**AC servomotor with power and signal sockets: product brief**

**Who needs it**
- Machine builders and small shops that retrofit feed axes. They buy from our catalogue and expect it to fit existing mountings, cables and amplifiers.

**Ratings**
- 11.2 N m lasting at standstill, 3.37 kW at 3,500 rpm, from a 325 V DC link.
- 40 N m peak for 1 s; never above 4,200 rpm.
- 650 N of belt or pinion force at the middle of the shaft end, for 20,000 h at 3,500 rpm.

**Must mate with**
- Flange pattern FF165: pilot 130 j6, four M10 screws on a 165 mm circle, driven from the motor side.
- Plain shaft end 24 k6 x 50 with an M8 centre thread. The customer's hub seats on the shaft's shoulder, in the plane of the mounting face.
- Amplifier: 15.6 A lasting, 62 A peak; reads a two-pole resolver (7 V, 10 kHz) and PTC thermistors.
- Power cable with a 1 1/4-18 UNEF coupling; signal cable with a 12-pin M23 coupling. Both leave toward the rear.

**Size and mass, without cables**
- At most 240 mm behind the mounting face, 160 mm wide, 130 mm above the shaft's axis.
- At most 12 kg, so that one fitter can lift it.

**Surroundings**
- Coolant spray, IP65; 40 °C air; bolted to a metal machine face.
- A fan unit may be fixed to the rear later, without opening the sealed case.
- Horizontal axes only, so no holding brake.

**Making and cost**
- 3,000 a year; works cost at most 320 euros.
- We are a motor builder. Our coil inserter draws in one phase at a time, and our press frees one finished piece a stroke.

## Design

**What the axis asks of the motor**

3,370 W at 3,500 rpm (366.5 rad/s) is 9.2 N m. The lasting torque may therefore fall from 11.2 N m at standstill to 9.2 N m at speed. The other cases are 40 N m for a second, 650 N on the shaft, and a sealed case that must shed its heat without a fan.

**Decisions**

1. **Permanent magnets on the rotor.** The rotor is 73.8 mm across and 65 mm long. At 11.2 N m its surface carries 11.2 / (2 x 0.000278 m³) = 20 kPa. A small closed induction motor lasts at about half that, so it would need another 65 mm of core. That makes 282.5 mm behind the face, against the 240 allowed.

2. **Six poles, 18 slots, nine coils.** Each coil spans three slots, and each slot holds one coil side. With 36 slots the torque would be smoother, but there would be twice the coils and liners to handle. Phase U's heads lie low, W's lie high, and V is cranked between them, so the inserter can draw in U, V and W in turn. The heads stand 20 mm beyond the core.

3. **27 turns of four 0.8 mm wires.**
   - The torque constant is estimated at 0.71 N m/A hot. At 3,500 rpm the peak voltage between lines is √2 x 0.71 x 366.5 / √3 = 212 V, and 233 V cold. The winding's inductive drop must still be worked out; if the total passes 325 V, the coils need fewer turns, and the core more length to keep its torque at 15.6 A.
   - A phase has 81 turns of about 0.3 m in 2.0 mm² of copper, or 0.29 ohm hot. At 15.6 A the loss is 3 x 15.6² x 0.29 = 212 W.

4. **Stagger the rotor and keep the slots straight.** This motor cogs 18 times a turn. Skewed slots would cure that but hinder the inserter. Instead the rotor core is three packs, each turned 6.67 degrees from the next, a third of a slot pitch. Each carries six magnets 3.5 mm thick. At 4,200 rpm a 17 g magnet pulls outward with 0.017 x 440² x 0.0348 = 114 N, so a glass band of 0.4 mm holds them, at 6 x 114 / (2π x 21.4 x 0.4) = 13 MPa against the hundreds that such tape bears. The running gap is 0.6 mm.

5. **An extruded housing between two castings.** One cast pot for stator and rear end would be 162 mm deep, and even 1 degree of draft would thicken its wall by 2.8 mm. A sawn extrusion has its grooves, screw passages and hollow corners for no extra machining. Four M6 x 130 screws tie the frame together. At 6 N m each pulls 6 / (0.2 x 0.006) = 5 kN; friction at their 74 mm radius holds 20,000 x 0.15 x 0.074 = 222 N m, against 40. The price is one more sealed joint.

6. **Recessed corners.** They let an M10 cap screw with a 16 mm head reach the flange from behind, with about 0.6 mm to spare. A full-width washer doesn't fit.

7. **Fixed bearing in front, floating bearing behind.**
   - The centres of the 6206 and 6204 are 102.5 mm apart. The front one carries 650 x 148 / 102.5 = 939 N. With 19.5 kN of dynamic capacity it lasts (19,500 / 939)³ million turns, or about 43,000 h.
   - The rear ring slides under a wave spring of 165 N, so the shaft can grow.
   - O-rings in both seats keep the outer rings from creeping round.

8. **Shaft of C45.** The weakest loaded section is the 23.5 mm relief at the shoulder. There 40 N m gives 16 MPa of shear, and 650 N at 25 mm gives 13 MPa of bending. Together that is 31 MPa, or 92 if the groove triples it; C45 endures about 250. The flange's web and seal stand 1.5 mm behind the shoulder, so the customer's hub runs clear.

9. **Resolver at the tail, under the rear cover.** A nut clamps its rotor. Three clamps hold its stator, which can be turned to align it with the magnets.

10. **Sockets on the rear housing's roof.** On the rear face they would stand in the way of a later fan. The power box stands 10 mm off the middle, which leaves 2 mm between it and the signal socket's collar. The roof is 1 mm higher than the stator housing, so the box's foot can overhang it without touching.

11. **Leads that unplug.** Three 2.5 mm² phase leads pass through one grommeted window to a latching plug under the box. The resolver and thermistor leads go to their own plugs in the signal socket. Earth runs through a lug in the box and its bare metal foot.

**How 3,000 a year are made**

- Flange, rear housing, rear cover, box and lid: die-cast A380 with draft and cored holes; only seats, joints and holes are machined. Milling them from block would waste metal and machine time, and the cost aim rules that out.
- Stator housing: 6063-T6 extrusion, sawn, bored and drilled.
- Shaft: turned, knurled under the core, hardened at the seal, ground at the seats.
- Core sheets: M400-50A of 0.5 mm, stamped with bonding varnish. Since the press frees one piece a stroke, stator and rotor sheets have separate strips.
- Balancing discs: turned 6061-T6.
- Slot liners and wedges: PET U strip, cut to length.
- Resolver clamps: stamped DC01. Lid gasket: die-cut FKM. Rating plate: laser-cut 5052-H32.
- Bought: wire, insulating and banding tape, magnets, bearings, resolver, seals, sockets, plugs, thermistors and fasteners.

**Order of assembly**

1. Bond the stator core and insert the liners. Draw in, tape and press U, then V, then W, with a thermistor in each phase. Connect, test and impregnate.
2. Heat the housing to 150 °C and slide the core in along its pin.
3. Build, band and balance the rotor, then fit it into the flange with its bearing, circlips and seal.
4. Guide the rotor into the stator with a fixture.
5. Slide the rear housing over the laced leads and tighten the tie screws crosswise.
6. Fit and align the resolver. Mount the sockets and the box, then push in the plugs through the open rear end.
7. Close the cover and the lid, and rivet on the plate.

For service, the rear cover gives access to the resolver and plugs, and the lid to the earth and power wiring. The bearings are greased for life.

**Check against the brief**

- 11.2 N m at standstill and 3.37 kW at 3,500 rpm: to be tested. At 15.6 A the estimate is 0.71 x 15.6 = 11.1 N m, just short; if the test agrees, the core must be longer. The winding's rise is estimated at under 90 K.
- 40 N m peak: shaft met; magnetic torque at 62 A, and the core's hold in a hot housing, to be tested.
- 4,200 rpm: band and balance to be tested.
- 650 N for 20,000 h: met for bearing fatigue, 43,000 h; grease life when hot to be tested.
- Flange, shaft end and cable interfaces: met, with pilot 130, four 11 mm holes for M10 on 165, shaft 24 x 50 with M8, and UNEF and M23 couplings to the rear. Amplifier: sensors met; voltage under load to be worked out.
- Length behind the face: met, 217.5 mm of 240. Width: met, 142 mm of 160. Height above the axis: met, 116 mm of 130.
- Mass: about 10 kg by estimate, against 12; to be weighed.
- IP65: to be tested.
- Later fan: met, with eight blind fixing holes in the cover.
- No brake: met.
- 3,000 a year, inserter and press: met by the processes and winding order above.
- 320 euros: not costed. Castings, extrusion and only nine coils serve it.

**Trade-offs and open points**

- A 90 K rise in 40 °C air reaches 130 °C, which is all that PET liners bear for long. The phase plug and its header are rated 130 °C too. The thermistors trip only at 140 °C, so this stays open: liners, wedges, plug and header must be rated above that.
- The housing is 0.1 mm tight on the core. Aluminium outgrows steel by that much after 0.1 / (125 x 0.0000115) = 70 K, so the retaining compound must then hold the core and carry its heat. 40 N m puts only 25 kPa of shear on it; if the hot test still fails, the fit must be tighter.
- The lid has only two screws. Its ends are estimated to squeeze the gasket by about 10%, so they are where the spray test should look first. If they leak, the lid needs four screws.
- Three rotor steps leave some of the finer cogging.

design.py (build123d, millimetres) builds the pieces and their assembly, and ends with product, the parts list, where each made piece names the folder of its shop programs. Its other words: bodies: what moves as one, the first standing still; joins: how the copies of a body hold; joints: a tree, each at 0 in the pose drawn; cables: drawn only; order: each copy with the way it comes from, and how far; show: about six seconds of the product at work; stands: false if it is held, hung or bolted down; mounted: what a wall, door or bench holds; part_of: the larger machine; yearly: how many are made in a year; spec: the ratings, loads, sizes and flows of such a product; drives: what moves each axis; tools: tool points with their payload. Part 1 of 2:

FILE: design.py
"""Brushless AC servomotor, frame 142: 11.2 N m, 3500 rpm, 325 V, IP65, with resolver."""

from functools import cache
from math import cos, degrees, radians, sin, sqrt, tan

from build123d import *


# Round pieces have their axis along z, toward the shaft end; y is up. Names that end in _Z are
# stations along the motor, from the flange's mounting face.

# Body: a square with recessed corners and round grooves
BODY = 140
FLAT = 98
RECESS_R = 11
EDGE_R = 1.5
GROOVE_R = 2.5
GROOVE_DEPTH = 1.2
GROOVE_PITCH = 21.4
GROOVES = 4
TIE = (-42, 61.5)  # first of four screw lines, a quarter turn apart
DOWEL = (-61.5, 42)
DOWEL_D, DOWEL_L, DOWEL_CORE_D = 5, 10, 4.4
DOWEL_IN = 6  # pressed in this far
DOWEL_TIGHT, DOWEL_LOOSE = DOWEL_D - 0.02, DOWEL_D + 0.3  # reamed and drilled holes
PIN_D, PIN_L = 3, 8  # the stator's pin and the box's
PIN_TIGHT, PIN_LOOSE = PIN_D - 0.02, PIN_D + 0.2  # reamed and drilled holes
STOCK = 0.5  # on the faces of castings that are machined
CORE_DRAFT = 3
LEAD_IN, HOLE_CHAMFER = 0.5, 0.3

# Flange, IEC 60072 FF165
FLANGE = 142
FLANGE_T = 12
FLANGE_R = 12.5
FLANGE_DRAFT = 1.5
PILOT_D, PILOT_H = 130, 3.5
PILOT_BORE = 120
WEB_RECESS = 1.5  # web and seal stand back from the shaft's shoulder, so that a hub seated there runs clear
BOLT_CIRCLE, BOLT_HOLE = 165, 11  # for M10
FLANGE_WEB, FLANGE_RIM = 4.5, 3.5
EAR_CORE, EAR_CORE_D, EAR_CORE_DEPTH = (66, 51.5), 4.5, 9  # beside each bolt hole
FLANGE_RIBS, RIB_T, RIB_DEPTH = 8, 3, 12
FRONT_HUB_D, FRONT_HUB_L = 71, 34
HUB_GROOVE = (27.5, 32.5, 6)  # cored ring round the seal: radii and depth
TIE_HOLE, TIE_SINK_D, TIE_SINK, TIE_L = 6.6, 13, 8.5, 130  # M6
TIE_BOSS_D, DOWEL_BOSS_D = 17, 14
TIE_WASHER = (6.4, 12, 1.6)  # ISO 7089
AXIS_HEIGHT = FLANGE / 2

# Spigots and their O-rings
SPIGOT_L, SPIGOT_WALL, SPIGOT_PLAY = 5, 4, 0.04
CORD, GLAND_DEPTH, GLAND_W, GLAND_AT = 1.5, 1.15, 2, 1.3

# Stator housing
HOUSING_L = 116
HOUSING_Z = -FLANGE_T
FRONT_BORE, STATOR_BORE = 123, 125
CHAMBER = [(15, 66, 1.6), (35, 66, 1.6), (35, 55, 1.6)]  # hollow beside each corner

# Rear housing
REAR_L = 46
REAR_Z = HOUSING_Z - HOUSING_L
REAR_DRAFT = 0.7
ROOF_RISE = 1  # the box's seat stands above the stator housing
ROOF_Y = BODY / 2 + ROOF_RISE
REAR_WALL, ROOM_DRAFT = 5, 1.5
ROOF_WALL = REAR_WALL + ROOF_RISE
WEB_AT, WEB_T = 2.5, 4
SCREW_BOSS_D, SCREW_CORE_D, SCREW_CORE_DRAFT = 12, 4, 1
REAR_HUB_D, REAR_HUB_L = 55, 14
REAR_NECK_D = 41
RESOLVER_HUB_D = 59
TIE_THREAD, COVER_THREAD, CLAMP_THREAD = 11, 13.5, 7  # tapped depths

# Rear cover
COVER_Z = REAR_Z - REAR_L
COVER_INSET = 0.5
COVER_DRAFT = 1.5
COVER_H = 18
DOME_R, DOME_H = 230, 23
COVER_WALL, COVER_RIM = 3, 6.2  # the rim carries the O-ring's groove
COVER_BOSS_D = 15
COVER_SINK_D, FAN_HOLE_D = 9.4, 4.5
COVER_HOLE, COVER_SEAT = 5.5, 4  # M5
FAN_HOLE_DEPTH, FAN_BOSS_D = 5, 9  # blind holes for fixing a fan
FAN_HOLES = [(side * x, y) for side in (-1, 1) for x, y in ((53, -10), (53, 10), (54, 31), (28, 52))]

# Connector box and lid; x is along the motor, z is up
BOX = 62
BOX_H = 45
BOX_Z, BOX_SIDE = -151, -10
BOX_DRAFT = 0.7
BOX_WALL, BOX_FLOOR, LID_T = 3.5, 4, 2.5
FOOT_H, FOOT_R = 5.5, 3
SCALLOP, SCALLOP_R = 9, 5
JOINT_H, JOINT_ANGLE = 25, 30
GASKET_T, GASKET_GAP = 1.5, 1.15  # the lid's gasket, free and squeezed
JOINT_STOCK = 1.3
LID_CHAMFER = 2.5
LID_SCREW_Y, LID_SINK_D = 25, 7.6
LID_SINK, LID_SCREW_L, LID_BOSS_D, LID_THREAD_END = 4.2, 30, 13, 11
BUSH, BUSH_SEAT, BUSH_HOLE = (4.2, 7, 12), 19.5, 7.1  # round each lid screw, between level seats; it locates the lid and sets the gap
BOSS_D, BOSS_L, BOSS_H = 35, 12, 27
ENTRY_D, ENTRY_PLAY = 25, 0.06  # reamed for the power socket
LOCK_AT, LOCK_L, LOCK_DEPTH = 4.5, 6, 1.5  # M4 set screw, whose tip enters the socket's tail
BOX_SCREWS = (26, 28)  # pitch along and across
BOX_PINS, BOX_PIN_IN = [(-14.5, -6.5), (14.5, 6.5)], 5
BOX_SEAL, BOX_SEAL_R = (39, 40), 6  # middle of the O-ring's groove under the box
M3_HOLE, M4_HOLE = 3.4, 4.5
WASHER, LUG_T, LUG_L, LUG_ANGLE = (4.3, 8, 1), 0.8, 12, 225  # DIN 6798 as fitted, DIN 46234
EARTH, EARTH_BOSS_D, EARTH_H = (15, -2), 9, 10

# Inner plugs, each with a latch that is also its key: width, depth, length, and how far it goes in
PHASE_PLUG, RESOLVER_PLUG, SENSOR_PLUG = (17, 6, 16, 10), (6, 4.5, 14, 9), (3.5, 4.5, 14, 9)
LATCH_W, LATCH_T, LATCH_BARB, PLUG_PLAY = 2.5, 0.7, 0.5, 0.1
HEADER_X, HEADER_HOLE, HEADER_SCREWS, POLE_PITCH = -2, 21, 27, 5.7  # the phase header passes through the box's floor and the roof
HEADER_UP, HEADER_DOWN, HEADER_EAR, HEADER_WALL = 5, 12, 2.5, 1.2

# Power socket, MIL-DTL-5015 size 20, coupling thread 1 1/4-18 UNEF
POWER_COLLAR_D, POWER_COLLAR_L = 32.5, 3.5
POWER_THREAD_D, POWER_PITCH, POWER_TURNS = 31.75, 25.4 / 18, 8
POWER_NOSE_D, POWER_L = 30, 23.5  # the nose has the thread's minor diameter
POWER_BORE, POWER_TAIL, POWER_PIN_CIRCLE, POWER_GLAND = 27, 12, 13, 8.5
POWER_INSERT_D, INSERT_STEP, INSERT_FACE, INSERT_BACK = 20, 8, 10, -15
CAVITY_D, CAVITY_L = 3.2, 6  # each crimp contact lies this deep in the insert

# Signal socket, M23 x 1, angled
SIGNAL_Z, SIGNAL_SIDE = -156, 35
SIGNAL_D, SIGNAL_H, SIGNAL_L = 23, 16, 40
SIGNAL_ENTRY_D, SIGNAL_PITCH, SIGNAL_TAIL = 16, 1.5, 8  # M16 x 1.5
RESOLVER_PLUG_Y, SENSOR_PLUG_Y = -2.2, 3.6  # side by side in its tail

# Rating plate and labels
PLATE, PLATE_T, PLATE_R, PLATE_Z = (33, 83), 0.5, 2, -94
RIVETS, RIVET_HEAD = (27, 74), 2.4
RIVET_D, RIVET_L, RIVET_HOLE = 1.4, 4, 1.8
WARNING_LABEL, WARNING_Z = (49, 28), -37
MARK_LABEL, MARK_Z = (9, 13), -115.3
LABEL_T = 0.2

# Stator: 18 slots, nine coils of 27 turns, their heads in two tiers
STACK_Z, SHEET_T, SHEETS = -38, 0.5, 130
STACK_L = SHEETS * SHEET_T
STACK_MID_Z = STACK_Z - STACK_L / 2
STATOR_D, STATOR_ID = STATOR_BORE + 0.1, 75  # the housing is shrunk on
SLOTS, SLOT_IN, SLOT_OUT, SLOT_MOUTH, SLOT_R, TOOTH = 18, 39, 53.5, 2.5, 2, 6.8
SLOT_ANGLE = 360 / SLOTS
NOTCH_W, NOTCH_DEPTH = 3.1, 1.6
LINER_T, LINER_OUT, LINER_PLAY = 0.35, 2, 0.03
WEDGE_T, WEDGE_LEG = 0.5, 4  # a U whose legs lap the liner
COIL_SPAN = 3 * SLOT_ANGLE
FIRST_COIL, PHASE_STEP = 110, 2 * SLOT_ANGLE
# a coil's 108 wires take 64 mm2 over the enamel; legs and heads have 92 mm2 or more, a fill of 70% at most
HEAD_IN, HEAD_MID, HEAD_OUT, LEG_W, LEG_R = 39.5, 50, 59.6, 10, 2  # legs rise inside HEAD_MID, the low tier passes outside
TIER_AT, LOW_H, HIGH_H, HEAD_GAP, TAPE_T = 2.5, 11, 5.8, 0.6, 0.2
HEAD_BEVEL = 5.3  # the high tier is pressed to a cone, clear of the spigots
CRANK = (-3.5, 9)  # between these angles a V head drops from the high tier to the low one
CRANK_TURN = 1.5  # from this angle on it keeps outside the leg of W
STARTS, START_D = [(54, -3), (47, -31), (43, 26)], 4.4  # radius and angle where the sleeved start of a U, V, W coil comes out
FINISHES, FINISH_D = [(54, 7), (47, -5), (44, 34)], 3  # and its finish
SENSOR, SENSOR_ANGLES = (2.5, 8), (-9, -24.5, 19)  # a bead in a rear head of each phase
SPLICE, SPLICE_R, SPLICE_ANGLE = (6, 10, 4.5), 47, 55
WINDOW_R, WINDOW_ANGLE = 44, 108  # one window in the rear web, opposite the phases' starts, passes all leads with their plugs
GROMMET, BARB = (19, 22, 24.5, 4.2), (0.5, 2)  # bore, shank, head, grip; height and length

# Rotor: six poles, three staggered magnets each
POLES, MAGNET_ROWS, MAGNET_T, MAGNET_ARC, MAGNET_L = 6, 3, 3.5, 50, 21.4
CORE_D, CORE_BORE, CORE_HOLE_D, CORE_HOLE_CIRCLE = 66, 32, 10, 47
BAND_T = 0.4
NIB_W, NIB_H = 5.5, 0.8  # nibs on the core's rim locate the magnets
PACKS = (43, 44, 43)  # sheets under each ring of magnets
STAGGER = SLOT_ANGLE / MAGNET_ROWS
PACK_TURN, INDEX_D = 120 + STAGGER, 3  # a rod through one index hole of each pack sets the stagger
DISC_D, DISC_T, DISC_HUB_D, DISC_L = 72, 3, 40, 6
DISC_BORE = CORE_BORE - 0.04  # shrunk on 0.08 tight, of which half is left at 120 C
DISC_STEP = 1  # the front disc's bore and seat are this much larger, so that it passes the knurl
FRONT_DISC_BORE = DISC_BORE + DISC_STEP

# Bearings, seal and resolver: bore, outside, width
FRONT_BEARING, FRONT_BEARING_Z = (30, 62, 16), -12.5  # 6206
REAR_BEARING, REAR_BEARING_Z = (20, 47, 14), -116  # 6204
SEAT_FIT = 0.01  # k5 on the shaft, H6 in the rear housing
FRONT_SEAT_D = FRONT_BEARING[1] - 0.03  # N7, which makes up for the flange's growth at 60 K
SEAL, SEAL_NECK_D = (28, 47, 7), 43  # DIN 3760
SHAFT_CLIP = (28.6, 1.5, 1.6)  # DIN 471: groove, thickness, groove width
BORE_CLIP = (65, 2, 2.15)  # DIN 472
FRONT_SHIM = (50, 0.3)  # DIN 988, picked in steps of 0.05 to leave the outer ring no float
SHIM_T, WAVE_T, WAVE_H, WAVE_RING = 0.5, 0.45, 2.5, (37, 46.6)
WAVES, WAVE_FREE = 4, 3.5  # 165 N of preload as fitted
RESOLVER, RESOLVER_Z = (12.7, 52.4, 26), -137  # size 21
RESOLVER_RIM, RESOLVER_BODY_D, RESOLVER_BORE = 5, 48, 32
CLAMP_CIRCLE, CLAMP_D, CLAMP_TOE, CLAMP_T, CLAMP_BOSS_D = 59, 12, 5.2, 2, 8.5
HEEL_D, CLAMP_GAP = 64, 0.5  # each clamp bridges from the resolver's rim to a heel on its boss
CLAMP_ANGLES = (90, 210, 330)
RESOLVER_PLAY = 0.06  # it is turned by hand to align it
SEAL_Z = -WEB_RECESS - SEAL[2]
FRONT_SEAT_Z = FRONT_BEARING_Z - FRONT_BEARING[2]
BORE_CLIP_Z = FRONT_SEAT_Z - FRONT_SHIM[1] - BORE_CLIP[1]
FRONT_GLAND = FRONT_BEARING_Z - (FRONT_BEARING[2] + GLAND_W) / 2  # an O-ring keeps the outer ring from creeping when the flange is hotter
SPRING_Z = REAR_BEARING_Z - REAR_BEARING[2] - SHIM_T - WAVE_H
CLAMP_Z = RESOLVER_Z - RESOLVER_RIM
NUT_Z = RESOLVER_Z - RESOLVER[2]

# Shaft
SHAFT_D, SHAFT_L, SHAFT_CHAMFER = 24, 50, 0.7  # IEC 60072, k6
CENTRE_THREAD, CENTRE_DRILL, CENTRE_SINK_D = 19, 25, 11  # DIN 332 M8
COLLAR_D, CORE_SEAT_D = 37, CORE_BORE + 0.04  # the seat is knurled under the core
REAR_SHOULDER_D, TAIL_SHOULDER_D = 26, 17
TAIL_D, TAIL_PITCH, TAIL_Z = 12, 1, -179  # M12 x 1
TAIL_CENTRE_D = 4
RELIEF_W, RELIEF_DEPTH = 1.1, 0.25  # beside ground shoulders
COLLAR_Z = STACK_Z + DISC_L
CORE_END_Z = STACK_Z - STACK_L - DISC_L - 1
# each step from the tip back: diameter, and the station where it ends
SHAFT_STEPS = [
    (SHAFT_D + SEAT_FIT, 0),
    (SEAL[0], SEAL_Z - 0.3),
    (FRONT_BEARING[0] + SEAT_FIT, FRONT_SEAT_Z),
    (COLLAR_D, COLLAR_Z),
    (CORE_SEAT_D + DISC_STEP, STACK_Z + LEAD_IN),
    (CORE_SEAT_D, CORE_END_Z),
    (REAR_SHOULDER_D, REAR_BEARING_Z),
    (REAR_BEARING[0] + SEAT_FIT, REAR_BEARING_Z - REAR_BEARING[2] - 1),
    (TAIL_SHOULDER_D, RESOLVER_Z),
    (RESOLVER[0] - 0.02, NUT_Z + 2),
    (TAIL_D, TAIL_Z),
]
GROUND_STEPS = (0, 1, 2, 7, 9)
# grooves: diameter, front station, width
SHAFT_GROOVES = [
    (SHAFT_D - 2 * RELIEF_DEPTH, RELIEF_W, RELIEF_W),
    (SHAFT_CLIP[0], FRONT_BEARING_Z + SHAFT_CLIP[1], SHAFT_CLIP[2]),
    (FRONT_BEARING[0] - 2 * RELIEF_DEPTH, FRONT_SEAT_Z + RELIEF_W, RELIEF_W),
    (CORE_BORE + DISC_STEP - 2 * RELIEF_DEPTH, COLLAR_Z, RELIEF_W),
    (REAR_BEARING[0] - 2 * RELIEF_DEPTH, REAR_BEARING_Z, RELIEF_W),
    (RESOLVER[0] - 2 * RELIEF_DEPTH, RESOLVER_Z, RELIEF_W),
    (TAIL_D - 1.6, NUT_Z + 2, 2.5),
]

# ISO 4762: head diameter and key; ISO metric coarse pitch
CAP_HEADS = {3: (5.5, 2.5), 4: (7, 3), 5: (8.5, 4), 6: (10, 5)}
PITCH = {3: 0.5, 4: 0.7, 5: 0.8, 6: 1, 8: 1.25}
DRILL_POINT = 140

UP = (Align.CENTER, Align.CENTER, Align.MIN)
DOWN = (Align.CENTER, Align.CENTER, Align.MAX)
FLIP = Rot(180, 0, 0)


def slope(angle):
    return tan(radians(angle))


def polar(r, angle):
    return r * cos(radians(angle)), r * sin(radians(angle))


def rotated(corners, angle):
    c, s = polar(1, angle)
    return [(x * c - y * s, x * s + y * c, *rest) for x, y, *rest in corners]


def quartered(corners):
    """The corners of one quarter, repeated all round."""
    return [p for angle in (0, 90, 180, 270) for p in rotated(corners, angle)]


def grid(along, across):
    return [(i * along / 2, j * across / 2) for i, j in ((-1, -1), (1, -1), (1, 1), (-1, 1))]


def drill_depth(d, thread):
    """Full-diameter depth of the tap drill for a blind thread."""
    return thread + 3 * PITCH[d]


TIES = quartered([TIE])
COVER_DOWELS = [DOWEL, *rotated([DOWEL], 180)]
BOLTS = quartered([polar(BOLT_CIRCLE / 2, 45)])
EAR_CORES = quartered([EAR_CORE, EAR_CORE[::-1]])
CLAMPS = [polar(CLAMP_CIRCLE / 2, a) for a in CLAMP_ANGLES]
WINDOW = polar(WINDOW_R, WINDOW_ANGLE)
LID_SCREWS = [(0, -LID_SCREW_Y), (0, LID_SCREW_Y)]
HEADER_EARS = [(HEADER_X, -HEADER_SCREWS / 2), (HEADER_X, HEADER_SCREWS / 2)]


# ---------------------------------------------------------------- sketches


def outline(corners, plane=Plane.XY):
    """A face through corners (x, y), or (x, y, radius) where they are rounded."""
    with BuildSketch(plane) as sketch:
        with BuildLine():
            Polyline([c[:2] for c in corners], close=True)
        make_face()
        for x, y, radius in (c for c in corners if len(c) == 3):
            fillet(sketch.vertices().sort_by_distance((x, y, 0))[0], radius)
    face = sketch.sketch.face()
    return face if face.normal_at().dot(plane.z_dir) > 0 else -face


def new_corners(sketch, before):
    return [v for v in sketch.vertices() if min(v.distance_to(b) for b in before) > 0.01]


def section(corners):
    """Half a section of a round piece, from (radius, z)."""
    return outline(corners, Plane.XZ)


def cross(half, flat, edge_r, recess_r, roof=0):
    """Corners of a square with recessed corners; roof raises its top side."""
    corners = quartered([(half, flat, edge_r), (flat, flat, recess_r), (flat, half, edge_r)])
    return [(x, y + roof * (y > half - 0.01), r) for x, y, r in corners]


def body_sketch(z, inset=0, grooves=GROOVES, pitch=GROOVE_PITCH, roof=0):
    """The motor's outline. A raised roof has no grooves: the box seals on it."""
    half = BODY / 2 - inset
    row = [((k - (grooves - 1) / 2) * pitch, half + GROOVE_R - GROOVE_DEPTH) for k in range(grooves)]
    with BuildSketch(Plane.XY.offset(z)) as sketch:
        add(outline(cross(half, FLAT / 2 - inset, EDGE_R, RECESS_R + inset, roof)))
        with Locations(quartered(row)[grooves if roof else 0:]):
            Circle(GROOVE_R, mode=Mode.SUBTRACT)
    return sketch.sketch


def room_sketch(z, boss_d, wall=REAR_WALL):
    """Inside of the rear housing and its cover, with bosses for screws and dowels."""
    with BuildSketch(Plane.XY.offset(z)) as sketch:
        add(outline(cross(BODY / 2 - wall, FLAT / 2 - wall, 3, RECESS_R + wall)))
        before = list(sketch.vertices())
        with Locations(TIES + COVER_DOWELS):
            Circle(boss_d / 2, mode=Mode.SUBTRACT)
        fillet(new_corners(sketch, before), 3)
    return sketch.sketch


def box_room_sketch(z):
    """Inside of the box and its lid, with bosses for the lid's screws."""
    half = BOX / 2 - BOX_WALL
    with BuildSketch(Plane.XY.offset(z)) as sketch:
        add(outline([(x, y) if r < 1 else (x, y, r) for x, y, r in cross(half, half - SCALLOP, 0, SCALLOP_R + 1)]))
        fillet([v for v in sketch.vertices() if max(abs(v.X), abs(v.Y)) > half - 0.01], 2)
        before = list(sketch.vertices())
        with Locations(LID_SCREWS):
            Circle(LID_BOSS_D / 2, mode=Mode.SUBTRACT)
        fillet(new_corners(sketch, before), 2)
    return sketch.sketch


def sector(inner, outer, angle, z=0):
    """Part of a ring, centred on +x."""
    with BuildSketch(Plane.XY.offset(z)) as sketch:
        Circle(outer)
        Circle(inner, mode=Mode.SUBTRACT)
        add(outline([(0, 0), polar(2 * outer, -angle / 2), polar(2 * outer, angle / 2)]), mode=Mode.INTERSECT)
    return sketch.sketch


def slot_side(r, inset=0):
    """Half the width of a stator slot at that radius; the teeth are parallel."""
    return r * slope(SLOT_ANGLE / 2) - (TOOTH / 2 + inset) / cos(radians(SLOT_ANGLE / 2))


def slot_corners(start, inset=0):
    """Sides and bottom of the slot on +x, from the radius start."""
    end = SLOT_OUT - inset
    a, b = slot_side(start, inset), slot_side(end, inset)
    return [(start, -a), (end, -b, SLOT_R - inset), (end, b, SLOT_R - inset), (start, a)]


# ---------------------------------------------------------------- shared features


@cache
def blind_hole(d, depth, lead=HOLE_CHAMFER):
    """A drilled hole from z = 0 down, with a chamfered mouth and the drill's point."""
    mouth = [(d / 2 + lead, 0), (d / 2, -lead)] if lead else [(d / 2, 0)]
    with BuildPart() as hole:
        revolve(section([(0, 0), *mouth, (d / 2, -depth), (0, -depth - d / 2 * slope(90 - DRILL_POINT / 2))]))
    return hole.part


@cache
def tapped_hole(d, thread, lead=HOLE_CHAMFER):
    with BuildPart() as hole:
        add(blind_hole(d - PITCH[d], drill_depth(d, thread), lead and lead + PITCH[d] / 2))
        Cylinder(d / 2, thread, align=DOWN)
    return hole.part


@cache
def core_pin(d, depth, angle=CORE_DRAFT):
    """A cored hole from z = 0 down."""
    with BuildPart() as hole:
        Cone(d / 2 - depth * slope(angle), d / 2, depth, align=DOWN)
    return hole.part


def pocket(sketch, depth, angle, radius):
    """A cored pocket along z from the sketch, with draft and a rounded floor."""
    mouth = Plane(sketch.face().center(), z_dir=(0, 0, depth))
    with BuildPart() as core:
        extrude(sketch, amount=abs(depth), dir=mouth.z_dir)
        draft([face for face in core.faces() if abs(face.normal_at().Z) < 0.1], mouth, angle)
        fillet(core.faces().sort_by(Axis(mouth.origin, mouth.z_dir))[-1].edges(), radius)
    return core.part


def face_groove(path):
    """An O-ring's groove from z = 0 down, along the rim of that sketch."""
    with BuildPart() as groove:
        with BuildSketch():
            offset(path, GLAND_W / 2)
            offset(path, -GLAND_W / 2, mode=Mode.SUBTRACT)
        extrude(amount=-GLAND_DEPTH)
    return groove.part


def seat_gland(seat, z):
    """An O-ring's groove in a bearing seat of that radius, from its front flank to its rear one at z."""
    return [(seat, z + GLAND_W), (seat + GLAND_DEPTH, z + GLAND_W), (seat + GLAND_DEPTH, z), (seat, z)]


def spigot_path(bore, face, way):
    """A spigot for that bore with its O-ring groove, from its root on the face to its tip."""
    r, root = (bore - SPIGOT_PLAY) / 2, bore / 2 - GLAND_DEPTH
    steps = [(r, 0), (r, GLAND_AT), (root, GLAND_AT), (root, GLAND_AT + GLAND_W), (r, GLAND_AT + GLAND_W),
             (r, SPIGOT_L - LEAD_IN), (r - LEAD_IN, SPIGOT_L)]
    return [(radius, face + way * z) for radius, z in steps]


def bore_mouth(d, z, way):
    """The lead-in of a bore that opens at z toward way."""
    return [(d / 2 + LEAD_IN, z), (d / 2, z - way * LEAD_IN)]


# ---------------------------------------------------------------- flange

FLANGE_REACH = FLANGE / sqrt(2)


@cache
def flange_channel():
    """A cored channel round the spigot, which the stator housing covers; it keeps the walls even."""
    rear, floor = -FLANGE_T - STOCK, STOCK - FLANGE_WEB
    with BuildSketch(Plane.XY.offset(rear)) as plan:
        add(outline(cross(FLANGE / 2 - FLANGE_RIM, FLAT / 2 - 1.5, 3, RECESS_R + 1.5)))
        Circle(FRONT_BORE / 2 + 1.3, mode=Mode.SUBTRACT)
        before = list(plan.vertices())
        with Locations(TIES):
            Circle(TIE_BOSS_D / 2, mode=Mode.SUBTRACT)
        with Locations(DOWEL):
            Circle(DOWEL_BOSS_D / 2, mode=Mode.SUBTRACT)
        fillet(new_corners(plan, before), 1.5)
    return pocket(plan.sketch, floor - rear, CORE_DRAFT, 0.8)


@cache
def flange_casting():
    """Origin on the mounting face; parted at the rear face."""
    front, rear, tip, hub_end = STOCK, -FLANGE_T - STOCK, -FLANGE_T - SPIGOT_L - STOCK, -FRONT_HUB_L - STOCK
    k, top = slope(CORE_DRAFT), PILOT_H + STOCK
    pilot, spigot, hub = PILOT_D / 2 + STOCK, FRONT_BORE / 2 + STOCK, FRONT_HUB_D / 2
    inside, ring = FRONT_BORE / 2 - SPIGOT_WALL, PILOT_BORE / 2
    seat, neck, seal = FRONT_BEARING[1] / 2 - STOCK, SEAL_NECK_D / 2 - STOCK, SEAL[1] / 2 - STOCK
    groove_in, groove_out, groove = HUB_GROOVE
    web = -WEB_RECESS
    with BuildPart() as casting:
        with BuildSketch(Plane.XY.offset(rear)):
            RectangleRounded(FLANGE, FLANGE, FLANGE_R)
        extrude(amount=front - rear, taper=FLANGE_DRAFT)
        Cylinder(inside + 2, 4 * FLANGE_T, mode=Mode.SUBTRACT)
        # pilot, web, bearing hub and spigot
        revolve(section([
            (pilot + 2, front), (pilot + 0.2, front, 0.6), (pilot, top), (ring, top), (ring - 0.6, web, 1.5),
            (groove_out, web, 1), (groove_out - 0.5, web - groove, 1.5), (groove_in + 0.5, web - groove, 1.5), (groove_in, web, 1),
            (seal, web), (seal - 0.4, SEAL_Z + STOCK, 1), (neck, SEAL_Z + STOCK), (neck - 0.3, FRONT_BEARING_Z - STOCK),
            (seat - 0.8, FRONT_BEARING_Z - STOCK, 1), (seat, hub_end), (hub, hub_end),
            (hub + 0.7, -RIB_DEPTH, 0.8), (inside - k * (FLANGE_T + SPIGOT_L - RIB_DEPTH), -RIB_DEPTH, 0.8),
            (inside, tip), (spigot, tip), (spigot + 0.25, rear, 0.5), (pilot + 2, rear)]))
        # pockets that leave ribs from hub to spigot
        with BuildSketch(Plane.XY.offset(-RIB_DEPTH), mode=Mode.PRIVATE) as bay:
            add(sector(hub + 1.6, inside - 1.3, 360 / FLANGE_RIBS))
            with PolarLocations((hub + inside) / 2, FLANGE_RIBS, 180 / FLANGE_RIBS):
                Rectangle(inside, RIB_T, mode=Mode.SUBTRACT)
            fillet(bay.vertices(), 3)
        with PolarLocations(0, FLANGE_RIBS):
            add(pocket(bay.sketch, RIB_DEPTH - FLANGE_WEB - WEB_RECESS, CORE_DRAFT, 1.5), mode=Mode.SUBTRACT)
        add(flange_channel(), mode=Mode.SUBTRACT)
        # cored bolt holes and counterbores
        with BuildSketch(Plane.XY.offset(front)):
            with Locations(BOLTS):
                Circle(BOLT_HOLE / 2 - 0.3)
        extrude(amount=rear - front, taper=CORE_DRAFT, mode=Mode.SUBTRACT)
        with BuildSketch(Plane.XY.offset(front)):
            with Locations(TIES):
                Circle(TIE_SINK_D / 2 + 0.3)
        extrude(amount=-TIE_SINK - front, taper=CORE_DRAFT, mode=Mode.SUBTRACT)
        with Locations([(x, y, front) for x, y in EAR_CORES]):
            add(core_pin(EAR_CORE_D, EAR_CORE_DEPTH), mode=Mode.SUBTRACT)
        with Locations(Pos(*DOWEL, rear) * FLIP):
            add(core_pin(DOWEL_CORE_D, DOWEL_IN), mode=Mode.SUBTRACT)
    return casting.part


def make_flange():
    seat, end = FRONT_SEAT_D / 2, -FRONT_HUB_L
    tip = -FLANGE_T - SPIGOT_L
    with BuildPart() as flange:
        add(flange_casting())
        # mounting face and pilot
        revolve(section([(FLANGE_REACH, 0), (PILOT_D / 2, 0), (PILOT_D / 2, PILOT_H - LEAD_IN), (PILOT_D / 2 - LEAD_IN, PILOT_H),
                         (0, PILOT_H), (0, PILOT_H + 2), (FLANGE_REACH, PILOT_H + 2)]), mode=Mode.SUBTRACT)
        # rear face, spigot and hub end
        revolve(section([(FLANGE_REACH, -FLANGE_T), *spigot_path(FRONT_BORE, -FLANGE_T, -1), (HEAD_MID, tip), (HEAD_MID, end),
                         (0, end), (0, end - 2), (FLANGE_REACH, end - 2)]), mode=Mode.SUBTRACT)
        # seal seat, and bearing seat with the grooves for O-ring and circlip
        revolve(section([(0, -WEB_RECESS), *bore_mouth(SEAL[1], -WEB_RECESS, 1), (SEAL[1] / 2, SEAL_Z), (SEAL_NECK_D / 2, SEAL_Z),
                         (SEAL_NECK_D / 2, FRONT_BEARING_Z), (seat, FRONT_BEARING_Z), *seat_gland(seat, FRONT_GLAND),
                         (seat, BORE_CLIP_Z + BORE_CLIP[2]), (BORE_CLIP[0] / 2, BORE_CLIP_Z + BORE_CLIP[2]), (BORE_CLIP[0] / 2, BORE_CLIP_Z),
                         (seat, BORE_CLIP_Z), *bore_mouth(2 * seat, end, -1)[::-1], (0, end)]), mode=Mode.SUBTRACT)
        with Locations(BOLTS):
            Hole(BOLT_HOLE / 2)
        with Locations(TIES):
            Hole(TIE_HOLE / 2)
        with Locations(Pos(*DOWEL, -FLANGE_T) * FLIP):
            add(blind_hole(DOWEL_LOOSE, DOWEL_IN), mode=Mode.SUBTRACT)
    return flange.part


# ---------------------------------------------------------------- stator housing

CHAMBERS = [rotated([(side * x, y, r) for x, y, r in CHAMBER], angle) for side in (-1, 1) for angle in (0, 90, 180, 270)]
RIVET_SPOTS = [(across, PLATE_Z - HOUSING_Z + along) for along, across in grid(*RIVETS)]
STATOR_STOP = STACK_Z - HOUSING_Z


@cache
def housing_profile():
    """The extruded section, bored later."""
    with BuildSketch() as profile:
        add(body_sketch(0))
        Circle(FRONT_BORE / 2 - 1, mode=Mode.SUBTRACT)
        with Locations(TIES):
            Circle(TIE_HOLE / 2, mode=Mode.SUBTRACT)
        for corners in CHAMBERS:
            add(outline(corners), mode=Mode.SUBTRACT)
    return profile.sketch


def on_roof(x, z, y=BODY / 2):
    """A place on the body's top side, with its z pointing out."""
    return Pos(x, y, z) * Rot(-90, 0, 0)


def make_stator_housing():
    relief = STATOR_BORE / 2 + RELIEF_DEPTH
    with BuildPart() as housing:
        extrude(housing_profile(), amount=-HOUSING_L)
        revolve(section([(0, 0), *bore_mouth(FRONT_BORE, 0, 1), (FRONT_BORE / 2, STATOR_STOP), (relief, STATOR_STOP),
                         (relief, STATOR_STOP - RELIEF_W), (STATOR_BORE / 2, STATOR_STOP - RELIEF_W),
                         *bore_mouth(STATOR_BORE, -HOUSING_L, -1)[::-1], (0, -HOUSING_L)]), mode=Mode.SUBTRACT)
        with Locations(Pos(*DOWEL, 0), Pos(*DOWEL, -HOUSING_L) * FLIP):
            add(blind_hole(DOWEL_TIGHT, DOWEL_IN + 1), mode=Mode.SUBTRACT)
        with Locations([on_roof(x, z) for x, z in RIVET_SPOTS]):
            add(blind_hole(RIVET_D, RIVET_L, 0), mode=Mode.SUBTRACT)
        # the pin that clocks the stator lies under the rating plate
        with Locations(on_roof(0, PLATE_Z - HOUSING_Z)):
            Cylinder(PIN_TIGHT / 2, PIN_L + 1, align=DOWN, mode=Mode.SUBTRACT)
    return housing.part


# ---------------------------------------------------------------- rear housing

SPRING_SEAT, RESOLVER_SEAT, CLAMP_FACE = SPRING_Z - REAR_Z, RESOLVER_Z - REAR_Z, CLAMP_Z - REAR_Z
CLAMP_FLOOR = CLAMP_FACE + CLAMP_GAP
CREEP_GLAND = REAR_BEARING_Z - (REAR_BEARING[2] + GLAND_W) / 2 - REAR_Z  # an O-ring keeps the sliding outer ring from creeping round
ROOF_SCREWS = [(BOX_SIDE + across, BOX_Z - REAR_Z + along) for along, across in grid(*BOX_SCREWS)]
ROOF_PINS = [(BOX_SIDE + across, BOX_Z - REAR_Z + along) for along, across in BOX_PINS]
ROOF_HEADER = (BOX_SIDE, BOX_Z - REAR_Z + HEADER_X)
ROOF_SIGNAL = (SIGNAL_SIDE, SIGNAL_Z - REAR_Z)


@cache
def rear_core_pins(way):
    """The screw bosses are cored from the front (1) and from the rear (-1); the pins meet in the middle."""
    face = Pos(0, 0, STOCK) if way > 0 else Pos(0, 0, -REAR_L - STOCK) * FLIP
    with BuildPart() as pins:
        with Locations([Pos(*spot) * face for spot in TIES + COVER_DOWELS]):
            add(core_pin(SCREW_CORE_D, REAR_L / 2 + STOCK, SCREW_CORE_DRAFT))
    return pins.part


@cache
def rear_housing_casting():
    """Origin on the front face, where it is parted."""
    front, rear, back = STOCK, -REAR_L - STOCK, -WEB_AT - WEB_T
    tip, nose, tail = SPIGOT_L + STOCK, REAR_HUB_L + STOCK, CLAMP_FACE - STOCK
    spigot, inside, hub = STATOR_BORE / 2 + STOCK, STATOR_BORE / 2 - SPIGOT_WALL, REAR_HUB_D / 2
    seat, neck, recess = REAR_BEARING[1] / 2 - STOCK, REAR_NECK_D / 2 - STOCK, RESOLVER[1] / 2 - STOCK
    with BuildPart() as casting:
        extrude(body_sketch(front, roof=ROOF_RISE + 2 * STOCK), amount=rear - front, taper=REAR_DRAFT)
        add(pocket(room_sketch(rear, SCREW_BOSS_D), back - rear, ROOM_DRAFT, 1.5), mode=Mode.SUBTRACT)
        # spigot, and the hubs of bearing and resolver
        revolve(section([(0, 0), (spigot + 2, 0), (spigot + 2, front), (spigot + 0.25, front, 0.6), (spigot, tip), (0, tip)]))
        revolve(section([(0, tip), (inside, tip), (inside - 0.5, -WEB_AT, 1.5), (0, -WEB_AT)]), mode=Mode.SUBTRACT)
        revolve(section([(0, nose), (hub, nose), (hub + 0.8, -WEB_AT, 1.5), (hub + 3, -WEB_AT), (hub + 3, back), (0, back)]))
        with BuildSketch(Plane.XY.offset(back)):
            Circle(RESOLVER_HUB_D / 2 + 0.5)
            with Locations(CLAMPS):
                Circle(CLAMP_BOSS_D / 2 + 0.4)
        extrude(amount=tail - back, taper=CORE_DRAFT)
        fillet([e for e in casting.edges().filter_by_position(Axis.Z, back - 0.01, back + 0.01) if (e @ 0.5).length < HEAD_IN], 0.8)
        revolve(section([(0, nose), (seat, nose), (seat - 0.8, SPRING_SEAT + STOCK, 1), (neck - 0.3, SPRING_SEAT + STOCK),
                         (neck, RESOLVER_SEAT - STOCK), (recess - 0.3, RESOLVER_SEAT - STOCK, 1), (recess, tail), (0, tail)]),
                mode=Mode.SUBTRACT)
        add(rear_core_pins(1), mode=Mode.SUBTRACT)
        add(rear_core_pins(-1), mode=Mode.SUBTRACT)
    return casting.part


def make_rear_housing():
    seat, recess = (REAR_BEARING[1] + SEAT_FIT) / 2, (RESOLVER[1] + RESOLVER_PLAY) / 2
    with BuildPart() as housing:
        add(rear_housing_casting())
        # front face, spigot and hub end
        revolve(section([(FLANGE_REACH, 0), *spigot_path(STATOR_BORE, 0, 1), (HEAD_MID, SPIGOT_L), (HEAD_MID, REAR_HUB_L),
                         (0, REAR_HUB_L), (0, REAR_HUB_L + 2), (FLANGE_REACH, REAR_HUB_L + 2)]), mode=Mode.SUBTRACT)
        # rear face and clamp face
        revolve(section([(0, CLAMP_FACE), (HEAD_IN, CLAMP_FACE), (HEAD_IN, -REAR_L), (FLANGE_REACH, -REAR_L),
                         (FLANGE_REACH, -REAR_L - 2), (0, -REAR_L - 2)]), mode=Mode.SUBTRACT)
        # bearing seat and resolver seat
        revolve(section([(0, REAR_HUB_L), *bore_mouth(2 * seat, REAR_HUB_L, 1),
                         *seat_gland(seat, CREEP_GLAND), (seat, SPRING_SEAT), (REAR_NECK_D / 2, SPRING_SEAT),
                         (REAR_NECK_D / 2, RESOLVER_SEAT), (recess, RESOLVER_SEAT), *bore_mouth(2 * recess, CLAMP_FLOOR, -1)[::-1],
                         (HEEL_D / 2, CLAMP_FLOOR), (HEEL_D / 2, CLAMP_FACE), (0, CLAMP_FACE)]), mode=Mode.SUBTRACT)
        with Locations(TIES):
            add(tapped_hole(6, TIE_THREAD), mode=Mode.SUBTRACT)
        with Locations(DOWEL):
            add(blind_hole(DOWEL_LOOSE, DOWEL_IN), mode=Mode.SUBTRACT)
        with Locations(WINDOW):
            Cylinder(GROMMET[1] / 2, WEB_AT + WEB_T + 1, align=DOWN, mode=Mode.SUBTRACT)
        with Locations([Pos(x, y, -REAR_L) * FLIP for x, y in TIES]):
            add(tapped_hole(5, COVER_THREAD), mode=Mode.SUBTRACT)
        with Locations([Pos(x, y, -REAR_L) * FLIP for x, y in COVER_DOWELS]):
            add(blind_hole(DOWEL_TIGHT, DOWEL_IN + 1), mode=Mode.SUBTRACT)
        with Locations([Pos(x, y, CLAMP_FLOOR) * FLIP for x, y in CLAMPS]):
            add(tapped_hole(3, CLAMP_THREAD), mode=Mode.SUBTRACT)
        # the roof: a flat seat, with holes for the box's screws and pins, the phase header and the signal socket
        with Locations(on_roof(0, -REAR_L / 2, ROOF_Y)):
            Box(BODY, 2 * REAR_L, 2, align=UP, mode=Mode.SUBTRACT)
        for d, spots in ((4, ROOF_SCREWS), (PIN_TIGHT, ROOF_PINS), (HEADER_HOLE, [ROOF_HEADER]), (SIGNAL_ENTRY_D, [ROOF_SIGNAL])):
            with Locations([on_roof(x, z, ROOF_Y) for x, z in spots]):
                Cylinder(d / 2, ROOF_WALL + 4, align=DOWN, mode=Mode.SUBTRACT)
        with Locations([on_roof(x, z, ROOF_Y) for x, z in ROOF_PINS]):
            add(blind_hole(PIN_TIGHT, BOX_PIN_IN), mode=Mode.SUBTRACT)
    return housing.part


# ---------------------------------------------------------------- rear cover


def dome_z(r, wall=0):
    """Height of the dome at that radius, outside or a wall further in."""
    return DOME_R - DOME_H - sqrt((DOME_R - wall) ** 2 - r ** 2)


def dome_section(wall=0):
    """All that lies in front of the dome and its flat crown."""
    crown = wall - COVER_H
    crown_r = sqrt((DOME_R - wall) ** 2 - (DOME_R - DOME_H - crown) ** 2)
    rim = (FLANGE_REACH - 10, dome_z(FLANGE_REACH - 10, wall))
    with BuildSketch(Plane.XZ) as sketch:
        with BuildLine():
            Polyline(rim, (rim[0], 5), (0, 5), (0, crown), (crown_r, crown))
            RadiusArc((crown_r, crown), rim, wall - DOME_R)
        make_face()
    return sketch.sketch


@cache
def cover_room():
    """The hollow of the cover, with a boss behind each fixing hole that keeps it blind."""
    with BuildPart() as room:
        extrude(room_sketch(STOCK, COVER_BOSS_D, COVER_RIM), amount=-COVER_H, taper=CORE_DRAFT)
        revolve(dome_section(COVER_WALL), mode=Mode.INTERSECT)
        fillet(room.faces().filter_by(lambda face: face.geom_type == GeomType.SPHERE)[0].outer_wire().edges(), 1)
        for x, y in FAN_HOLES:
            with Locations((x, y, dome_z(sqrt(x * x + y * y)) + FAN_HOLE_DEPTH + 2)):
                Cone(FAN_BOSS_D / 2 + 0.5, FAN_BOSS_D / 2, FAN_HOLE_DEPTH + 3, rotation=(0, 0, 90), align=DOWN, mode=Mode.SUBTRACT)
    return room.part


@cache
def rear_cover_casting():
    """Origin on the joint face, where it is parted."""
    with BuildPart() as casting:
        extrude(body_sketch(STOCK, COVER_INSET, 2 * GROOVES + 1, GROOVE_PITCH / 2, ROOF_RISE), amount=-COVER_H - 1, taper=COVER_DRAFT)
        revolve(dome_section(), mode=Mode.INTERSECT)
        add(cover_room(), mode=Mode.SUBTRACT)
        with Locations([(x, y, STOCK) for x, y in COVER_DOWELS]):
            add(core_pin(DOWEL_CORE_D, DOWEL_IN - 1), mode=Mode.SUBTRACT)
        with Locations([(x, y, -COVER_SEAT) for x, y in TIES]):
            Cone(COVER_SINK_D / 2 + 0.5, COVER_SINK_D / 2, 10, align=DOWN, mode=Mode.SUBTRACT)
        with Locations([(x, y, dome_z(sqrt(x * x + y * y)) + FAN_HOLE_DEPTH) for x, y in FAN_HOLES]):
            Cone(FAN_HOLE_D / 2 + 0.15, FAN_HOLE_D / 2 - 0.4, FAN_HOLE_DEPTH + 2, align=DOWN, mode=Mode.SUBTRACT)
    return casting.part


@cache
def cover_seal_path():
    """The O-ring follows the rear housing's rim, inside the screws and dowels."""
    with BuildSketch() as path:
        offset(room_sketch(0, SCREW_BOSS_D), GLAND_W / 2)
    return path.sketch


def make_rear_cover():
    """It seats metal to metal."""
    with BuildPart() as cover:
        add(rear_cover_casting())
        split(bisect_by=Plane.XY, keep=Keep.BOTTOM)
        add(face_groove(cover_seal_path()), mode=Mode.SUBTRACT)
        with Locations(TIES):
            Hole(COVER_HOLE / 2)
        with Locations(COVER_DOWELS):
            add(blind_hole(DOWEL_LOOSE, DOWEL_IN - 1), mode=Mode.SUBTRACT)
    return cover.part


# ---------------------------------------------------------------- connector box

BOSS_END = -BOX / 2 - BOSS_L


def joint_plane(lift=0):
    """The slanted joint between box and lid, or a plane parallel to it."""
    return Plane((0, 0, JOINT_H), x_dir=(1, 0, -slope(JOINT_ANGLE)), z_dir=(slope(JOINT_ANGLE), 0, 1)).offset(lift)


def boss_plane(x):
    """Square to the socket's axis, facing the rear."""
    return Plane((x, 0, BOSS_H), x_dir=(0, -1, 0), z_dir=(-1, 0, 0))


@cache
def box_block():
    """Box and lid in one, with scalloped corners above the foot."""
    with BuildPart() as block:
        with BuildSketch(Plane.XY.offset(-STOCK)):
            RectangleRounded(BOX, BOX, FOOT_R)
        extrude(amount=BOX_H + STOCK, taper=BOX_DRAFT)
        with BuildSketch(Plane.XY.offset(FOOT_H)):
            with Locations(grid(BOX, BOX)):
                RectangleRounded(2 * SCALLOP, 2 * SCALLOP, SCALLOP_R)
        extrude(amount=BOX_H, taper=-BOX_DRAFT, mode=Mode.SUBTRACT)
    return block.part


@cache
def box_room():
    return pocket(box_room_sketch(BOX_H), BOX_FLOOR - BOX_H, ROOM_DRAFT, 0.8)


@cache
def entry_core():
    """The tapered pin that cores the socket's hole."""
    with BuildPart() as core:
        with BuildSketch(boss_plane(BOSS_END - STOCK)):
            Circle(ENTRY_D / 2 - STOCK)
        extrude(amount=-BOSS_L - 2 * BOX_WALL, taper=2)
    return core.part


@cache
def box_core_pins():
    """They hollow the bosses of the lid's screws from below."""
    with BuildPart() as pins:
        with Locations([Pos(x, y, -STOCK) * FLIP for x, y in LID_SCREWS]):
            add(core_pin(5.8, LID_THREAD_END + STOCK, 2.5))
    return pins.part


@cache
def connector_box_casting():
    """Origin under the middle of the foot, where it is parted."""
    with BuildPart() as casting:
        add(box_block())
        split(bisect_by=joint_plane(JOINT_STOCK), keep=Keep.BOTTOM)
        with BuildSketch(boss_plane(1 - BOX / 2)):
            Circle(BOSS_D / 2)
        extrude(amount=BOSS_L + 1 + STOCK, taper=1.5)
        add(box_room(), mode=Mode.SUBTRACT)
        add(entry_core(), mode=Mode.SUBTRACT)
        add(box_core_pins(), mode=Mode.SUBTRACT)
        with Locations([(x, y, BUSH_SEAT + STOCK) for x, y in LID_SCREWS]):
            Cone(BUSH_HOLE / 2 - 0.8, BUSH_HOLE / 2 - 0.3, 10, align=UP, mode=Mode.SUBTRACT)
            add(core_pin(3.2, BUSH_SEAT + STOCK - LID_THREAD_END, 2), mode=Mode.SUBTRACT)
        with Locations((*EARTH, BOX_FLOOR)):
            Cone(EARTH_BOSS_D / 2 + 0.3, EARTH_BOSS_D / 2, EARTH_H - BOX_FLOOR, align=UP)
        fillet(casting.edges(Select.LAST).filter_by(GeomType.CIRCLE).sort_by(Axis.Z)[0], 0.8)
    return casting.part


@cache
def box_seal_path():
    with BuildSketch() as path:
        RectangleRounded(*BOX_SEAL, BOX_SEAL_R)
    return path.sketch


def lock_place(r):
    """On the far side of the socket's boss, that far from its axis, with z pointing out."""
    return Pos(BOSS_END + LOCK_AT, r, BOSS_H) * Rot(-90, 0, 0)


def make_connector_box():
    """Its bare foot seats metal to metal on the rear housing, and carries the protective earth."""
    with BuildPart() as box:
        add(connector_box_casting())
        split(bisect_by=Plane.XY, keep=Keep.TOP)
        split(bisect_by=joint_plane(), keep=Keep.BOTTOM)
        split(bisect_by=boss_plane(BOSS_END), keep=Keep.BOTTOM)
        # the power socket's bore and its set screw
        with Locations(boss_plane(BOSS_END)):
            Cylinder(ENTRY_D / 2, BOSS_L + 2 * BOX_WALL, align=DOWN, mode=Mode.SUBTRACT)
            Cone(ENTRY_D / 2, ENTRY_D / 2 + LEAD_IN, LEAD_IN, align=DOWN, mode=Mode.SUBTRACT)
        with Locations(lock_place(0)):
            Cylinder(4 / 2, BOSS_D, align=UP, mode=Mode.SUBTRACT)
        # the floor
        with Locations(FLIP):
            add(face_groove(box_seal_path()), mode=Mode.SUBTRACT)
        for d, spots in ((M4_HOLE, grid(*BOX_SCREWS)), (HEADER_HOLE, [(HEADER_X, 0)]), (3, HEADER_EARS), (4, [EARTH])):
            with Locations(spots):
                Cylinder(d / 2, EARTH_H, align=UP, mode=Mode.SUBTRACT)
        with Locations([Pos(*spot) * FLIP for spot in BOX_PINS]):
            add(blind_hole(PIN_LOOSE, BOX_FLOOR + 1), mode=Mode.SUBTRACT)
        # the lid's screws: a level seat for the bush, then the thread
        with Locations([(x, y, BUSH_SEAT) for x, y in LID_SCREWS]):
            Cylinder(BUSH_HOLE / 2, BUSH[2], align=UP, mode=Mode.SUBTRACT)
            Cylinder(4 / 2, BUSH_SEAT - LID_THREAD_END, align=DOWN, mode=Mode.SUBTRACT)
    return box.part


BUSH_TOP = BUSH_SEAT + BUSH[2]


@cache
def lid_room():
    """The hollow of the lid, and the holes of its screws and bushes, which are cored from below."""
    low, seat = BUSH_TOP - STOCK, BOX_H - LID_SINK
    with BuildPart() as room:
        add(pocket(box_room_sketch(FOOT_H), BOX_H - LID_T - FOOT_H, ROOM_DRAFT, 0.8))
        with Locations([(x, y, low) for x, y in LID_SCREWS]):
            Cone(BUSH_HOLE / 2 - 0.3, BUSH_HOLE / 2 - 0.8, 9, align=DOWN)
            Cone(M4_HOLE / 2 + (seat - low) * slope(ROOM_DRAFT), M4_HOLE / 2, seat - low, align=UP)
    return room.part


@cache
def box_lid_casting():
    """In the box's coordinates; parted along the joint."""
    edge = BOX / 2 - BOX_H * slope(BOX_DRAFT) - LID_CHAMFER
    bevel = [(edge, BOX_H), (edge + 2 * LID_CHAMFER, BOX_H - 2 * LID_CHAMFER), (edge + 2 * LID_CHAMFER, BOX_H)]
    with BuildPart() as casting:
        add(box_block())
        split(bisect_by=joint_plane(GASKET_GAP - STOCK), keep=Keep.TOP)
        for angle in (-90, 0, 90):
            extrude(outline(bevel, Plane.XZ.rotated((0, 0, angle))), amount=BOX, both=True, mode=Mode.SUBTRACT)
        add(lid_room(), mode=Mode.SUBTRACT)
        with Locations([(x, y, BOX_H - LID_SINK) for x, y in LID_SCREWS]):
            Cone(LID_SINK_D / 2, LID_SINK_D / 2 + 0.3, LID_SINK, align=UP, mode=Mode.SUBTRACT)
    return casting.part

def make_box_lid():
    with BuildPart() as lid:
        add(box_lid_casting())
        split(bisect_by=joint_plane(GASKET_GAP), keep=Keep.TOP)
        with Locations([(x, y, BUSH_TOP) for x, y in LID_SCREWS]):
            Cylinder(BUSH_HOLE / 2, BUSH[2], align=DOWN, mode=Mode.SUBTRACT)
    return lid.part


@cache
def lid_gasket_sketch():
    """Longer than it is wide, since it lies on the slope."""
    stretch, half, web = 1 / cos(radians(JOINT_ANGLE)), BOX / 2 - 0.6, 3.3
    with BuildSketch() as sketch:
        for size, edge_r, recess_r, mode in ((half, 1, SCALLOP_R + 1, Mode.ADD), (half - web, 1, SCALLOP_R + 2.5, Mode.SUBTRACT)):
            add(outline([(x * stretch, y, r) for x, y, r in cross(size, size - SCALLOP, edge_r, recess_r)]), mode=mode)
        # on each side it bends in round the screw's bush, which stays outside the seal
        reach, length = half - LID_SCREW_Y + BUSH_HOLE / 2, BUSH_HOLE * stretch + GASKET_T + 0.2
        for side in (-1, 1):
            with Locations((0, side * half)):
                RectangleRounded(length + 2 * web, 2 * (reach + web), BUSH[1] / 2 + web)
                RectangleRounded(length, 2 * reach, BUSH[1] / 2, mode=Mode.SUBTRACT)
        Rectangle(2 * BOX, 2 * half, mode=Mode.INTERSECT)
    return sketch.sketch


def make_lid_gasket():
    with BuildPart() as gasket:
        extrude(lid_gasket_sketch(), amount=GASKET_T)
    return gasket.part


@cache
def rating_plate_sketch():
    with BuildSketch() as sketch:
        RectangleRounded(*PLATE, PLATE_R)
        with Locations(grid(*RIVETS)):
            Circle(RIVET_HOLE / 2, mode=Mode.SUBTRACT)
    return sketch.sketch


def make_rating_plate():
    with BuildPart() as plate:
        extrude(rating_plate_sketch(), amount=PLATE_T)
    return plate.part


# ---------------------------------------------------------------- stator

SLOT_PUNCH = [(STATOR_ID / 2 - 1, -SLOT_MOUTH / 2), (SLOT_IN, -SLOT_MOUTH / 2), *slot_corners(SLOT_IN),
              (SLOT_IN, SLOT_MOUTH / 2), (STATOR_ID / 2 - 1, SLOT_MOUTH / 2)]
LINER_L = STACK_L + 2 * LINER_OUT
LINER_START = SLOT_IN + 0.1
LINED = LINER_PLAY + LINER_T


@cache
def stator_lamination_sketch():
    with BuildSketch() as sketch:
        Circle(STATOR_D / 2)
        Circle(STATOR_ID / 2, mode=Mode.SUBTRACT)
        with PolarLocations(0, SLOTS):
            add(outline(SLOT_PUNCH), mode=Mode.SUBTRACT)
        with Locations((0, STATOR_BORE / 2)):
            RectangleRounded(NOTCH_W, 2 * NOTCH_DEPTH, 0.3, mode=Mode.SUBTRACT)
    return sketch.sketch


def make_stator_lamination():
    with BuildPart() as lamination:
        extrude(stator_lamination_sketch(), amount=SHEET_T)
    return lamination.part


@cache
def slot_liner_sketch():
    return outline(slot_corners(LINER_START, LINER_PLAY) + slot_corners(LINER_START, LINED)[::-1])


def make_slot_liner():
    with BuildPart() as liner:
        extrude(slot_liner_sketch(), amount=LINER_L / 2, both=True)
    return liner.part


def wedge_corners(inset, end=SLOT_IN + WEDGE_LEG):
    """The U across the slot's mouth, outside or that much further in, from leg to leg."""
    back, side = SLOT_IN + LINER_PLAY + inset, LINED + LINER_PLAY + inset
    a, b, radius = slot_side(back, side), slot_side(end, side), 2 * WEDGE_T - inset
    return [(end, b), (back, a, radius), (back, -a, radius), (end, -b)]


@cache
def slot_wedge_sketch():
    return outline(wedge_corners(0) + wedge_corners(WEDGE_T)[::-1])


def make_slot_wedge():
    with BuildPart() as wedge:
        extrude(slot_wedge_sketch(), amount=LINER_L / 2, both=True)
    return wedge.part


# from the middle of the stack to the tiers of coil heads
LOW_Z = STACK_L / 2 + TIER_AT
LOW_TOP = LOW_Z + LOW_H
HIGH_Z = LOW_TOP + HEAD_GAP
HIGH_TOP = HIGH_Z + HIGH_H
HEAD_TOPS = (LOW_TOP, HIGH_TOP, HIGH_TOP)
LEG_OUT, RING_IN = HEAD_MID - HEAD_GAP / 2, HEAD_MID + HEAD_GAP / 2 + 0.1
SIDES = (-COIL_SPAN / 2, COIL_SPAN / 2)


def arc_plan(inner, start, end, grow):
    """A head's run round the stator, between two angles."""
    with BuildSketch() as plan:
        with Locations(Rot(0, 0, (start + end) / 2)):
            add(sector(inner - grow, HEAD_OUT + grow, end - start + 2 * degrees(grow / HEAD_MID)))
    return plan.sketch


def leg_plan(angle, outer, grow):
    """Where a coil leaves the slot at that angle."""
    with BuildSketch() as plan:
        with Locations(polar((HEAD_IN + outer) / 2, angle)):
            RectangleRounded(outer - HEAD_IN + 2 * grow, LEG_W + 2 * grow, LEG_R + grow, rotation=angle)
    return plan.sketch


def low_tier(start, sides, grow):
    """From the angle start on, it passes outside the legs of the other phases."""
    with BuildPart() as tier:
        with BuildSketch(Plane.XY.offset(LOW_Z - grow)):
            add(arc_plan(RING_IN, start, SIDES[1], grow))
            for angle in sides:
                add(leg_plan(angle, HEAD_OUT - 0.1, grow))
        extrude(amount=LOW_H + 2 * grow)
    return tier.part


def high_tier(end, sides, grow):
    """Up to the angle end, it lies flat over the low tier."""
    top, low, out = HIGH_TOP + grow, HIGH_Z - 1, HEAD_OUT - HEAD_BEVEL + grow / 2
    with BuildPart() as tier:
        with BuildSketch(Plane.XY.offset(HIGH_Z - grow)):
            add(arc_plan(HEAD_IN, SIDES[0], end, grow))
            for angle in sides:
                add(leg_plan(angle, LEG_OUT, grow))
            if end < SIDES[1]:
                with Locations(Rot(0, 0, CRANK_TURN + SLOT_ANGLE + degrees(grow / HEAD_IN))):
                    add(sector(HEAD_IN - 1, RING_IN - grow, 2 * SLOT_ANGLE), mode=Mode.SUBTRACT)
        extrude(amount=HIGH_H + 1)
        revolve(section([(HEAD_IN - 1, low), (out + top - low, low), (out, top, 3 + grow), (HEAD_IN + 1 - grow / 2, top, 1.5 + grow),
                         (HEAD_IN - 1 - grow / 2, top - 2)]), mode=Mode.INTERSECT)
    return tier.part


@cache
def coil_head(phase, grow=0):
    """U lies in the low tier and W in the high one; V is cranked from high to low. grow adds the tape."""
    short, long = ((SIDES, ()), (SIDES[1:], SIDES[:1]), ((), SIDES))[phase]
    with BuildPart() as head:
        for sides, top in ((short, LOW_Z), (long, HIGH_Z)):
            for angle in sides:
                with BuildSketch(Plane.XY.offset(LINER_L / 2)):
                    add(leg_plan(angle, LEG_OUT, grow))
                extrude(amount=top - LINER_L / 2)
        if short:
            add(low_tier(CRANK[0] if long else SIDES[0], short, grow))
        if long:
            add(high_tier(CRANK[1] if short else SIDES[1], long, grow))
        if short and long:
            with BuildSketch(Plane.XY.offset(LOW_TOP)):
                add(arc_plan(RING_IN, *CRANK, grow))
            extrude(amount=HEAD_GAP)
    return head.part


def sensor_place(phase):
    """The middle of a thermistor bead, sunk in a rear head with its axis along the wires."""
    return Rot(0, 0, SENSOR_ANGLES[phase]) * Pos(STARTS[phase][0], 0, SENSOR[0] / 2 + 0.05 - HEAD_TOPS[phase]) * Rot(90, 0, 0)


def coil(phase):
    """A bundle of 27 turns: two sides in slots, and a head at each end. Every coil is drawn with a thermistor's bed"""
    side, bed = [*slot_corners(SLOT_IN + WEDGE_LEG, LINED), *wedge_corners(WEDGE_T)], SENSOR[0] + 0.05
    with BuildPart() as bundle:
        for angle in SIDES:
            extrude(outline(rotated(side, angle)), amount=LINER_L / 2, both=True)
        add(coil_head(phase))
        mirror(coil_head(phase), about=Plane.XY)
        with BuildSketch(Plane(sensor_place(phase))):
            with Locations((0, -bed / 2)):
                SlotCenterToCenter(bed, bed, rotation=90)
        extrude(amount=SENSOR[1] / 2 + 0.1, both=True, mode=Mode.SUBTRACT)
    return bundle.part


def make_coil_u():
    return coil(0)


def make_coil_v():
    return coil(1)


def make_coil_w():
    return coil(2)


def front_tape(phase):
    """Wrapped round legs and head from the slot liners on: it insulates the phases from each other and from the frame."""
    with BuildPart() as tape:
        add(coil_head(phase, TAPE_T))
        add(coil_head(phase), mode=Mode.SUBTRACT)
    return tape.part


def rear_tape(phase):
    """The coil's sleeved ends and the thermistor's wires come out between its turns."""
    with BuildPart() as tape:
        mirror(front_tape(phase), about=Plane.XY)
        for ends, d in ((STARTS, START_D), (FINISHES, FINISH_D)):
            with Locations((*polar(*ends[phase]), -HEAD_TOPS[phase])):
                Cylinder(d / 2, 1, mode=Mode.SUBTRACT)
    return tape.part


# ---------------------------------------------------------------- rotor


def shaft_path(stock=0):
    """The shaft's outline from tip to tail, as (radius, z), with a lead-in on each step and stock on its ground seats."""
    sizes = [0, *(d for d, _ in SHAFT_STEPS), 0]
    path, start = [], SHAFT_L
    for k, (d, end) in enumerate(SHAFT_STEPS):
        over = stock if k in GROUND_STEPS else 0
        r = d / 2 + over
        front, rear = (min(SHAFT_CHAMFER, 0.6 * (d - other) / 2) + over if other < d else 0 for other in (sizes[k], sizes[k + 2]))
        path += [(r - front, start), (r, start - front)] if front else [(r, start)]
        path += [(r, end + rear), (r - rear, end)] if rear else [(r, end)]
        start = end
    return path
